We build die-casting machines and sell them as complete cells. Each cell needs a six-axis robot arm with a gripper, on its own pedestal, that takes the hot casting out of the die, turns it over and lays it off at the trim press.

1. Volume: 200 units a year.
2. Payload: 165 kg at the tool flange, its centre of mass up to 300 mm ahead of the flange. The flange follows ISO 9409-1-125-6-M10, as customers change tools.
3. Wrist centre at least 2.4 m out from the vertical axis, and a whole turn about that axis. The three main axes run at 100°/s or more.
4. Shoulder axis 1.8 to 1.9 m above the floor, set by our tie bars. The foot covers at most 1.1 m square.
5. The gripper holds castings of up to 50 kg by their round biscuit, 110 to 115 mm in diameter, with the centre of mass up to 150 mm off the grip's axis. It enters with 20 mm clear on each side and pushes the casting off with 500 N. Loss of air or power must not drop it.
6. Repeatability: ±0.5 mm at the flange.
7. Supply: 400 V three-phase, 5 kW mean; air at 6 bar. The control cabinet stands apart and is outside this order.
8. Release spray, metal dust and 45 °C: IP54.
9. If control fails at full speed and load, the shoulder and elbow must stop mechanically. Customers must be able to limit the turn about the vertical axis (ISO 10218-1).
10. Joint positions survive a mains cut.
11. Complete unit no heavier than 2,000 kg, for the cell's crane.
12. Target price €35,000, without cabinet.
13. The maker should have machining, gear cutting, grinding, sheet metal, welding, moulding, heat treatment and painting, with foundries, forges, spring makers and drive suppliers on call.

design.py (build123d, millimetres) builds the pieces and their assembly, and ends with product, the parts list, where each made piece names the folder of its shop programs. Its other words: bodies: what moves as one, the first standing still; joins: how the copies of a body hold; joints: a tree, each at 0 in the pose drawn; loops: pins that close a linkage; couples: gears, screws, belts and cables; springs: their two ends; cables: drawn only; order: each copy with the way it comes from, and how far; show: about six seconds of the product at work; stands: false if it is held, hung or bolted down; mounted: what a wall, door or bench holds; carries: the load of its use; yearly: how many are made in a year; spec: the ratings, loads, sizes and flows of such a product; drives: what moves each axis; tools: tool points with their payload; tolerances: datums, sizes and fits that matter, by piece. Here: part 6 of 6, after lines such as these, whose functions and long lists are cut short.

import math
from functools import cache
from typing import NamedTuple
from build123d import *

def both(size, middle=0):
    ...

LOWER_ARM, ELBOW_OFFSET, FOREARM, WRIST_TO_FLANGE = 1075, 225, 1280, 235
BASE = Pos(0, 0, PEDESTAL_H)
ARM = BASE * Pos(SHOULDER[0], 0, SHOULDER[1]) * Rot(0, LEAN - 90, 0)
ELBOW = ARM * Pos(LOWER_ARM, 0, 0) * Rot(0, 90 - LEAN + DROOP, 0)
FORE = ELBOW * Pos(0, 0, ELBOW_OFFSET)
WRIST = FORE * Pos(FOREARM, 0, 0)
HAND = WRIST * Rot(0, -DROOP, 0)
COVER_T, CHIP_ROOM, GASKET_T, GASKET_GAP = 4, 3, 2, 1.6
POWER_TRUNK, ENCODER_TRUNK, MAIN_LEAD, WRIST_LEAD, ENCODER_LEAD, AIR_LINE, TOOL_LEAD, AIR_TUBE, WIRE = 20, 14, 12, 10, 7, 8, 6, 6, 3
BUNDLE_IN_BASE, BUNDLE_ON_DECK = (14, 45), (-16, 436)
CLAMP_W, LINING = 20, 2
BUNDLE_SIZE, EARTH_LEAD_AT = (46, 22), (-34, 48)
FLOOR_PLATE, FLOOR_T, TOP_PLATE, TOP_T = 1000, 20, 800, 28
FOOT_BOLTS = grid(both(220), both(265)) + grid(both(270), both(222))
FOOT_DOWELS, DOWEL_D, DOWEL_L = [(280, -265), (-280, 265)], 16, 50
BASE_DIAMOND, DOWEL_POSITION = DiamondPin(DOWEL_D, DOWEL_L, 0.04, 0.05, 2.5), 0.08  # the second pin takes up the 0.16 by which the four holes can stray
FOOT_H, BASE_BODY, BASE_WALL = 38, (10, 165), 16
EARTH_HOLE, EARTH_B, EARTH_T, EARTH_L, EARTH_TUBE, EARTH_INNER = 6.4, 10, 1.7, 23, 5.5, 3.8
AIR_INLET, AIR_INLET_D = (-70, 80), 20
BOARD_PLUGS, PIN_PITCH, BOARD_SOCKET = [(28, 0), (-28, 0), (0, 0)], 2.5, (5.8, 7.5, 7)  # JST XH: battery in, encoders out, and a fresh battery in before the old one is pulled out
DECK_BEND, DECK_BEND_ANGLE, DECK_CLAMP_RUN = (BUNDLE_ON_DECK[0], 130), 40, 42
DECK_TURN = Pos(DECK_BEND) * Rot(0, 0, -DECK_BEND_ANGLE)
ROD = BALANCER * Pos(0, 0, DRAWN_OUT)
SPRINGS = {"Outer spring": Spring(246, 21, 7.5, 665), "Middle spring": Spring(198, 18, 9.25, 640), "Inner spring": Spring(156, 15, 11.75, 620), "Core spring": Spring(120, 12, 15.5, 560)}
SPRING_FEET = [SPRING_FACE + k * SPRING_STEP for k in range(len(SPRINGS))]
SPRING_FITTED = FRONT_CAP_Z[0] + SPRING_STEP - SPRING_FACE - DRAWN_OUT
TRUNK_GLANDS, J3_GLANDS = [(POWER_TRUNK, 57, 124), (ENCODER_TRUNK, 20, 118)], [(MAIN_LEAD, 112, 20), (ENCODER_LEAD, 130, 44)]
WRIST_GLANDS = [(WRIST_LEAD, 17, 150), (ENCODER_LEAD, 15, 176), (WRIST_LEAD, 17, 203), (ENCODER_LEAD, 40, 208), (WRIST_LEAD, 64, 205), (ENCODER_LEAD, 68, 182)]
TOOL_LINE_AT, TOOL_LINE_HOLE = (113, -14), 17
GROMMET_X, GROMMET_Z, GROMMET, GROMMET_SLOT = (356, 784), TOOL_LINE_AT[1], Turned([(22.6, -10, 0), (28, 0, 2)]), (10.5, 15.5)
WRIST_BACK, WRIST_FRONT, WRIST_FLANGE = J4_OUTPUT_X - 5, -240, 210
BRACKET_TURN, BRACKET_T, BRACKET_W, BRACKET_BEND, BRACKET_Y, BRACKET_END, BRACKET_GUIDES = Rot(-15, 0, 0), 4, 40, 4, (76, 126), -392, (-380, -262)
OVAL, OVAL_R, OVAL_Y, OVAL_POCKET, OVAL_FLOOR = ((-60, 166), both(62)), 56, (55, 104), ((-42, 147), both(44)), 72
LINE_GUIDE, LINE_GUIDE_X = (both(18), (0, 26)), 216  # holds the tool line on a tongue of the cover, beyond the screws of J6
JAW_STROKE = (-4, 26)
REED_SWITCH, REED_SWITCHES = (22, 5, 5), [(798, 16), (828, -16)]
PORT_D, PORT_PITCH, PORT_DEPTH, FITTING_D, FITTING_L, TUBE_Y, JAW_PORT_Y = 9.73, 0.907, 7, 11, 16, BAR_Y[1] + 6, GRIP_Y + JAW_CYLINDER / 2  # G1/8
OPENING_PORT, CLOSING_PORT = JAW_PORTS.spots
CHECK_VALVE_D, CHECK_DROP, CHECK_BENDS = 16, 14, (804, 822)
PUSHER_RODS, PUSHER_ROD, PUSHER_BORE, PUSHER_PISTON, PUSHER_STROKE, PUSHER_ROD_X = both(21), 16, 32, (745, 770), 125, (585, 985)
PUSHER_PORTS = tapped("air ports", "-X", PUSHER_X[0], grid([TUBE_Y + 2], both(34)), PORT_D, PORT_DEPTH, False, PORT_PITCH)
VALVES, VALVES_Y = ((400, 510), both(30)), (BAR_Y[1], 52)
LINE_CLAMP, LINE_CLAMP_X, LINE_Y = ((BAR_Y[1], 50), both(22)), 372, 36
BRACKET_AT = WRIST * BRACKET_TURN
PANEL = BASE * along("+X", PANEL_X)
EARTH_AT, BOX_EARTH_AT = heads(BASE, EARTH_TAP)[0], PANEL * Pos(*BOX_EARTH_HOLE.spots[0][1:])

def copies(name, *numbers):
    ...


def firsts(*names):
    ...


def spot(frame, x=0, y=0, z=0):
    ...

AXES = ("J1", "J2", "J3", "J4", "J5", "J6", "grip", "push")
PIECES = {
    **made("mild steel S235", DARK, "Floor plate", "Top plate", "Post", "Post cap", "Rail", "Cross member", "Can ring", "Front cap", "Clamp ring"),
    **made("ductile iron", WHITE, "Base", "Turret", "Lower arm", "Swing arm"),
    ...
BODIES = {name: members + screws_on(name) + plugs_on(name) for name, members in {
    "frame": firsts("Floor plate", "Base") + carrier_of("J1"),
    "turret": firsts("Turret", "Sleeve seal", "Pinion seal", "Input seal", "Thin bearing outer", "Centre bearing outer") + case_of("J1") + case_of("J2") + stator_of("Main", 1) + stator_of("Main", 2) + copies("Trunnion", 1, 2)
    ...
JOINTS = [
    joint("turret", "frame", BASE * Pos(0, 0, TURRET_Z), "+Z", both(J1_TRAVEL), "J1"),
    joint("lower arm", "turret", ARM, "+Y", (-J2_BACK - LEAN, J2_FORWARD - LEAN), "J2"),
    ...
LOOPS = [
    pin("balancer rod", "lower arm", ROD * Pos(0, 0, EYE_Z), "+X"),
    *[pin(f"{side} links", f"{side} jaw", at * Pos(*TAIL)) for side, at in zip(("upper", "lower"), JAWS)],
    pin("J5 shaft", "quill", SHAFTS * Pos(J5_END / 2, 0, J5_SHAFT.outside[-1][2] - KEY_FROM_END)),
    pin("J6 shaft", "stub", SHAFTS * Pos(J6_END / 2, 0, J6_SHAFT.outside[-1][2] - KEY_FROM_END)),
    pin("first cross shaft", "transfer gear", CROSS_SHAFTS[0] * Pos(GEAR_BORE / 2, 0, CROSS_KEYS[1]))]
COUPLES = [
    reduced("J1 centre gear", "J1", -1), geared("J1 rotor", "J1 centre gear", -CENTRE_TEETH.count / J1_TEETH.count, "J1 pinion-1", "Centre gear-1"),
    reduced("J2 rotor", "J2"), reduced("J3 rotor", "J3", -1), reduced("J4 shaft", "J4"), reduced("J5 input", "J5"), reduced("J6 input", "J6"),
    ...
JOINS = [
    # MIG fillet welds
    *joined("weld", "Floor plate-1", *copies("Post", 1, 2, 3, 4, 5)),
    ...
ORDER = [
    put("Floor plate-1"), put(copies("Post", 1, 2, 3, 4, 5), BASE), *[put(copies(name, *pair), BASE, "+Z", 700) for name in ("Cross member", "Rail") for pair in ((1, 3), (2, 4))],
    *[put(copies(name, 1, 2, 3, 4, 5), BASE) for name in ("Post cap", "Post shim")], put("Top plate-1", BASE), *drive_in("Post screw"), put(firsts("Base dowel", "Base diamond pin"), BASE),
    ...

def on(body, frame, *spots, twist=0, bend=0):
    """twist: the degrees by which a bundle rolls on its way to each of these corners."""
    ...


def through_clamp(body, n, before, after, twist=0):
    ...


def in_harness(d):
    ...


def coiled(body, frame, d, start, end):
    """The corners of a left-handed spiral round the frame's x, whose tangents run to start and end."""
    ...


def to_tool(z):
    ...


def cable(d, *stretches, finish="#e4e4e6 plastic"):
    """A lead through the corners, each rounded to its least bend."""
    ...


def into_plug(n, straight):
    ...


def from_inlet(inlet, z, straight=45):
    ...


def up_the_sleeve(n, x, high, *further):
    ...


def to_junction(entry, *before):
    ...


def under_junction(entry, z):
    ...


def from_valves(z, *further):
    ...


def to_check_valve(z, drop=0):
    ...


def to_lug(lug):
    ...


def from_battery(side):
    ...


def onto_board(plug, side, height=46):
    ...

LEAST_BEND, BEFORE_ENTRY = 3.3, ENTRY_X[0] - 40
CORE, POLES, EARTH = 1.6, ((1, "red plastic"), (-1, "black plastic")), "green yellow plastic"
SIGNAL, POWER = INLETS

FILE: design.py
# Up the J1 sleeve and through both deck clamps; a free loop of 850 for J2, which takes 630, ahead of the balancer's cap and under its crank; clamped at both ends of the lower arm; a free loop of 670 for J3; clamped on the elbow drum. Its canvas sleeve is not drawn
HARNESS = [
    *on("frame", BASE, (BEFORE_ENTRY, *BUNDLE_IN_BASE), (BUNDLE_ON_DECK[0], *BUNDLE_IN_BASE)),
    *on("turret", BASE, *[(BUNDLE_ON_DECK[0], y, BUNDLE_ON_DECK[1]) for y in (BUNDLE_IN_BASE[0], DECK_BEND[1])]),
    *on("turret", BASE * DECK_TURN, (0, DECK_CLAMP_RUN + CLAMP_W, BUNDLE_ON_DECK[1])), *on("turret", BASE * DECK_TURN, (0, 365, BUNDLE_ON_DECK[1]), twist=-55),
    *on("turret", BASE, (350, 245, 394)), *on("turret", BASE, (135, 225, 394), twist=30), *through_clamp("lower arm", 1, 185, 52, 55),
    *on("lower arm", ARM, (0, 126, -138), (270, 130, -120), (470, 275, -100), (590, 296, -20), twist=13), *through_clamp("lower arm", 2, 125, 100, 13),
    *on("elbow", ELBOW, (-75, -48, -180), (-190, -48, -75), twist=-6), *through_clamp("elbow", 3, 70, 58, -6)]
# Air tube (PA12) and lead leave the forearm side by side as a heat-set twin spiral. One coil lies round the forearm on the axis of J4, and one round the bar on the axis of J6:
# a whole turn of the joint winds its coil one turn tighter or looser, still clear of what it lies round. Between them the line is held on the bracket and on the cover, with a free bow for J5
J4_COIL_D, J6_COIL_D, J4_COIL_END, J6_COIL_X, COIL_TURNS, COIL_CORNERS = 200, 132, 860, (258, 332), 5, 6
GUIDE_Y, BRACKET_LINE_Y = (face + LINE_GUIDE[1][1] / 2 for face in (OVAL_Y[1] + GASKET_GAP + COVER_T, BRACKET_Y[1] + BRACKET_T))
J4_COIL = [(GROMMET_X[1], 106, -68), tuple((BRACKET_TURN * Pos(J4_COIL_END, BRACKET_LINE_Y)).position)]
J6_COIL = [(J6_COIL_X[0], GUIDE_Y, 0), (J6_COIL_X[1], LINE_Y, J6_COIL_D / 2)]
FLEXED_BEND, J5_BOW, BOW_TWIST = 30, 100, -30
TOOL_WAY = [
    *on("elbow", ELBOW, (-75, 122, 172)), *on("elbow", FORE, (60, *TOOL_LINE_AT), (GROMMET_X[0], *TOOL_LINE_AT), (GROMMET_X[0], 44, GROMMET_Z)),
    *on("elbow", FORE, *[(x, 40, GROMMET_Z) for x in (460, 570, 680, GROMMET_X[1])], twist=22.5),
    *on("elbow", FORE, (*J4_COIL[0][:2], GROMMET_Z), J4_COIL[0], bend=FLEXED_BEND), *coiled("elbow", FORE, J4_COIL_D, *J4_COIL), *on("wrist", FORE, J4_COIL[1], bend=FLEXED_BEND),
    *on("wrist", BRACKET_AT, (WRIST_FRONT, BRACKET_LINE_Y, 0), bend=J5_BOW), *on("wrist", WRIST, (-75, 136, -45), twist=BOW_TWIST, bend=J5_BOW),
    *on("swing", HAND, (70, 130, -24), (190, GUIDE_Y, 0), twist=BOW_TWIST, bend=J5_BOW), *on("swing", HAND, J6_COIL[0], bend=FLEXED_BEND),
    *coiled("tool", HAND, J6_COIL_D, *J6_COIL), *on("tool", HAND, J6_COIL[1], (J6_COIL_X[1], LINE_Y, 0), (VALVES[0][0], LINE_Y, 0), bend=FLEXED_BEND)]
CABLES = [
    cable(MAIN_LEAD, from_inlet(POWER, 150), up_the_sleeve(1, 0, 420), into_plug(1, 60)),
    cable(ENCODER_LEAD, from_inlet(SIGNAL, 135), up_the_sleeve(2, 14, 420), into_plug(2, 60)),
    cable(MAIN_LEAD, from_inlet(POWER, 130), up_the_sleeve(3, 32, 412, (200, -30, 412), (330, -117, 412)), into_plug(3, 137)),
    cable(ENCODER_LEAD, from_inlet(SIGNAL, 160), up_the_sleeve(4, 14, 432, (200, -30, 432), (294, -117, 432)), into_plug(4, 137)),
    cable(POWER_TRUNK, from_inlet(POWER, 102), in_harness(POWER_TRUNK), to_junction(TRUNK_GLANDS[0], (-60, 66, 158))),
    cable(ENCODER_TRUNK, from_inlet(SIGNAL, 98), in_harness(ENCODER_TRUNK), to_junction(TRUNK_GLANDS[1], (-75, 30, 135))),
    cable(MAIN_LEAD, under_junction(J3_GLANDS[0], 18), into_plug(5, 20)),
    cable(ENCODER_LEAD, under_junction(J3_GLANDS[1], -18), into_plug(6, 20)),
    *[cable(entry[0], to_junction(entry)[::-1], into_plug(n, straight)) for n, (entry, straight) in enumerate(zip(WRIST_GLANDS, (68, 58, 95, 118, 72, 62)), 7)],
    cable(AIR_LINE, on("frame", PANEL, (*AIR_INLET, 22), (*AIR_INLET, 80)), in_harness(AIR_LINE), to_tool(3)),
    cable(TOOL_LEAD, from_inlet(SIGNAL, 115, 22), on("frame", BASE, (-520, 30, 70), (-470, -8, 50)), in_harness(TOOL_LEAD), to_tool(-4)),
    # Tubes to both ends of each cylinder, and the leads of the reed switches
    *[cable(AIR_TUBE, from_valves(z, (640, TUBE_Y, z), (x - 2 * FITTING_L, y, port), (x - FITTING_L / 2, y, port))) for z, (x, y, port) in zip(both(24), PUSHER_PORTS.spots)],
    cable(AIR_TUBE, from_valves(OPENING_PORT[2], (OPENING_PORT[0] - FITTING_L / 2, TUBE_Y, OPENING_PORT[2]))),
    cable(AIR_TUBE, from_valves(CLOSING_PORT[2]), to_check_valve(CLOSING_PORT[2], CHECK_DROP)),
    cable(AIR_TUBE, on("tool", HAND, (OPENING_PORT[0] + FITTING_L / 2, TUBE_Y, OPENING_PORT[2])), to_check_valve(OPENING_PORT[2])),  # the pilot, which unlocks the check valve
    *[cable(WIRE, from_valves(z, (x, TUBE_Y, z), (x, JAW_PORT_Y + REED_SWITCH[2], z))) for x, z in REED_SWITCHES],
    # Encoder backup, with slack for the hatch to come off, and the earths of the base and the box
    *[cable(CORE, from_battery(side), onto_board(BOARD_PLUGS[0], side), finish=finish) for side, finish in POLES],
    *[cable(CORE, from_inlet(SIGNAL, 178 + 2 * side, 90), onto_board(BOARD_PLUGS[1], side, 112), finish=finish) for side, finish in POLES],
    cable(EARTH_INNER, from_inlet(POWER, 174, 26), on("frame", BASE, (-510, -70, 150), (-470, -60, EARTH_LEAD_AT[1]), *[(x, *EARTH_LEAD_AT) for x in (BEFORE_ENTRY, -290)]), to_lug(EARTH_AT), finish=EARTH),
    cable(EARTH_INNER, from_inlet(POWER, 180, 26), to_lug(BOX_EARTH_AT), finish=EARTH)]


def servo(axis, label, n, rated, peak, speed, **more):
    return {"joint": axis, "by": [f"{label} motor stator-{n}", f"{label} motor rotor-{n}"], "rated": rated, "peak": peak, "speed": speed, "brake": True, **more}


def dowelled(face, level):
    """The two pin holes between base and pedestal: face is a point of the seat, and level lies inside the holes."""
    holes = [[*at, level] for at in FOOT_DOWELS]
    return {"datums": [list(face), *holes], "features": [{"at": at, "size": "H7", "position": DOWEL_POSITION} for at in holes]}


def move(seconds, *values):
    return {"move": dict(zip(AXES, values)), "seconds": seconds}


product = {
    "name": "Six-axis die-casting extractor robot, 165 kg, with gripper, on its pedestal",
    "yearly": 200,
    "pieces": PIECES, "bodies": BODIES, "joins": JOINS, "joints": JOINTS, "loops": LOOPS, "couples": COUPLES,
    "springs": [{"copy": copy, "from": ["balancer rod", spot(ROD, z=foot)], "to": ["balancer", spot(ROD, z=foot + SPRING_FITTED)]} for copy, foot in zip(firsts(*SPRINGS), SPRING_FEET)],
    "drives": [
        servo("J1", "Main", 1, 3130, 7800, 110), servo("J2", "Main", 2, 4410, 11000, 110), servo("J3", "Main", 3, 4500, 11400, 110),
        servo("J4", "Wrist", 1, 921, 2400, 175), servo("J5", "Wrist", 2, 921, 2400, 150, **{"with": "J4"}), servo("J6", "Wrist", 3, 590, 1500, 240, **{"with": "J5"}),  # and with J4
        {"joint": "grip", "by": ["Jaw cylinder-1", "Jaw piston-1"], "rated": 2350, "peak": 2800, "speed": 100},  # at 5 and 6 bar
        {"joint": "push", "by": ["Pusher cylinder-1", "Pusher rod-1"], "rated": 600, "peak": 720, "speed": 300}],
    "tools": [{"on": "Tool flange-1", "at": spot(HAND, WRIST_TO_FLANGE), "payload_kg": 165}],  # of which the tool that is drawn takes 34 kg
    "carries": [{"on": copies("Jaw pad", 1, 2), "newtons": 490}],
    # Rails, all from the cabinet through the two connectors in the base box:
    #   400 V three-phase from six servo drives: J1 to J3 12 A rated, limited to 30 A for seconds, on 2.5 mm2 and 30 A plugs; J4 to J6 6 A, 17 A, on 1.5 mm2 and 20 A plugs;
    #     40 A poles in the power connector and the junction block; earth in each lead
    #   24 V 6 A from the brake outputs: 1.2 A to each main brake, 0.8 A to each wrist brake, as a pair in the motor's power lead
    #   5 V 1 A and one data pair from each drive's encoder input, in the encoder leads; 6 V 0.3 mA from the battery pack by the backup board
    #   24 V 1 A from the I/O board: four valve outputs (close, open, push, retract) and two reed switch inputs, in a lead of eight cores beside the 6 bar air tube in the tool line
    # J1 and J2 have leads of their own; J3 to J6 hang on the power and encoder trunks by the junction block.
    # The stop buttons, gate and pendant are the cabinet's: they take the torque off all six drives and drop the brakes.
    "cables": CABLES,
    "order": ORDER,
    "tolerances": {"Top plate": dowelled((0, 0, TOP_T), TOP_T / 2), "Base": dowelled((FOOT_BOLTS[3][0], FOOT_BOLTS[7][1], 0), FOOT_H / 2)},
    # One shot: reach into the die, grip the biscuit, draw back, swing to the trim press, turn the casting over, push it off, return
    "show": [
        move(0.8, 0, 16, -32, 0, 16, 0, JAW_STROKE[1], 0), move(0.4, 0, 16, -32, 0, 16, 0, 0, 0), move(1, 0, -35, 5, 0, 30, 0, 0, 0),
        move(1.6, -100, -10, -20, 60, 85, 120, 0, 0), move(0.6, -100, -10, -20, 60, 85, 120, JAW_STROKE[1], PUSHER_STROKE), move(1.8, 0, 0, 0, 0, 0, 0, 0, 0)],
    "stands": False, "mounted": ["Floor plate-1"],
    "spec": {"grams": 1_560_000, "volts": 400, "watts": 5000, "ip": 54, "mates": [["Tool flange-1", "PCD 125"]],
             "flows": [{"of": "air", "bar": 6, "in": spot(PANEL, *AIR_INLET, -5), "out": spot(PANEL, *AIR_INLET, 20), "bore": 5}]},  # and on through the air line to the valves
}
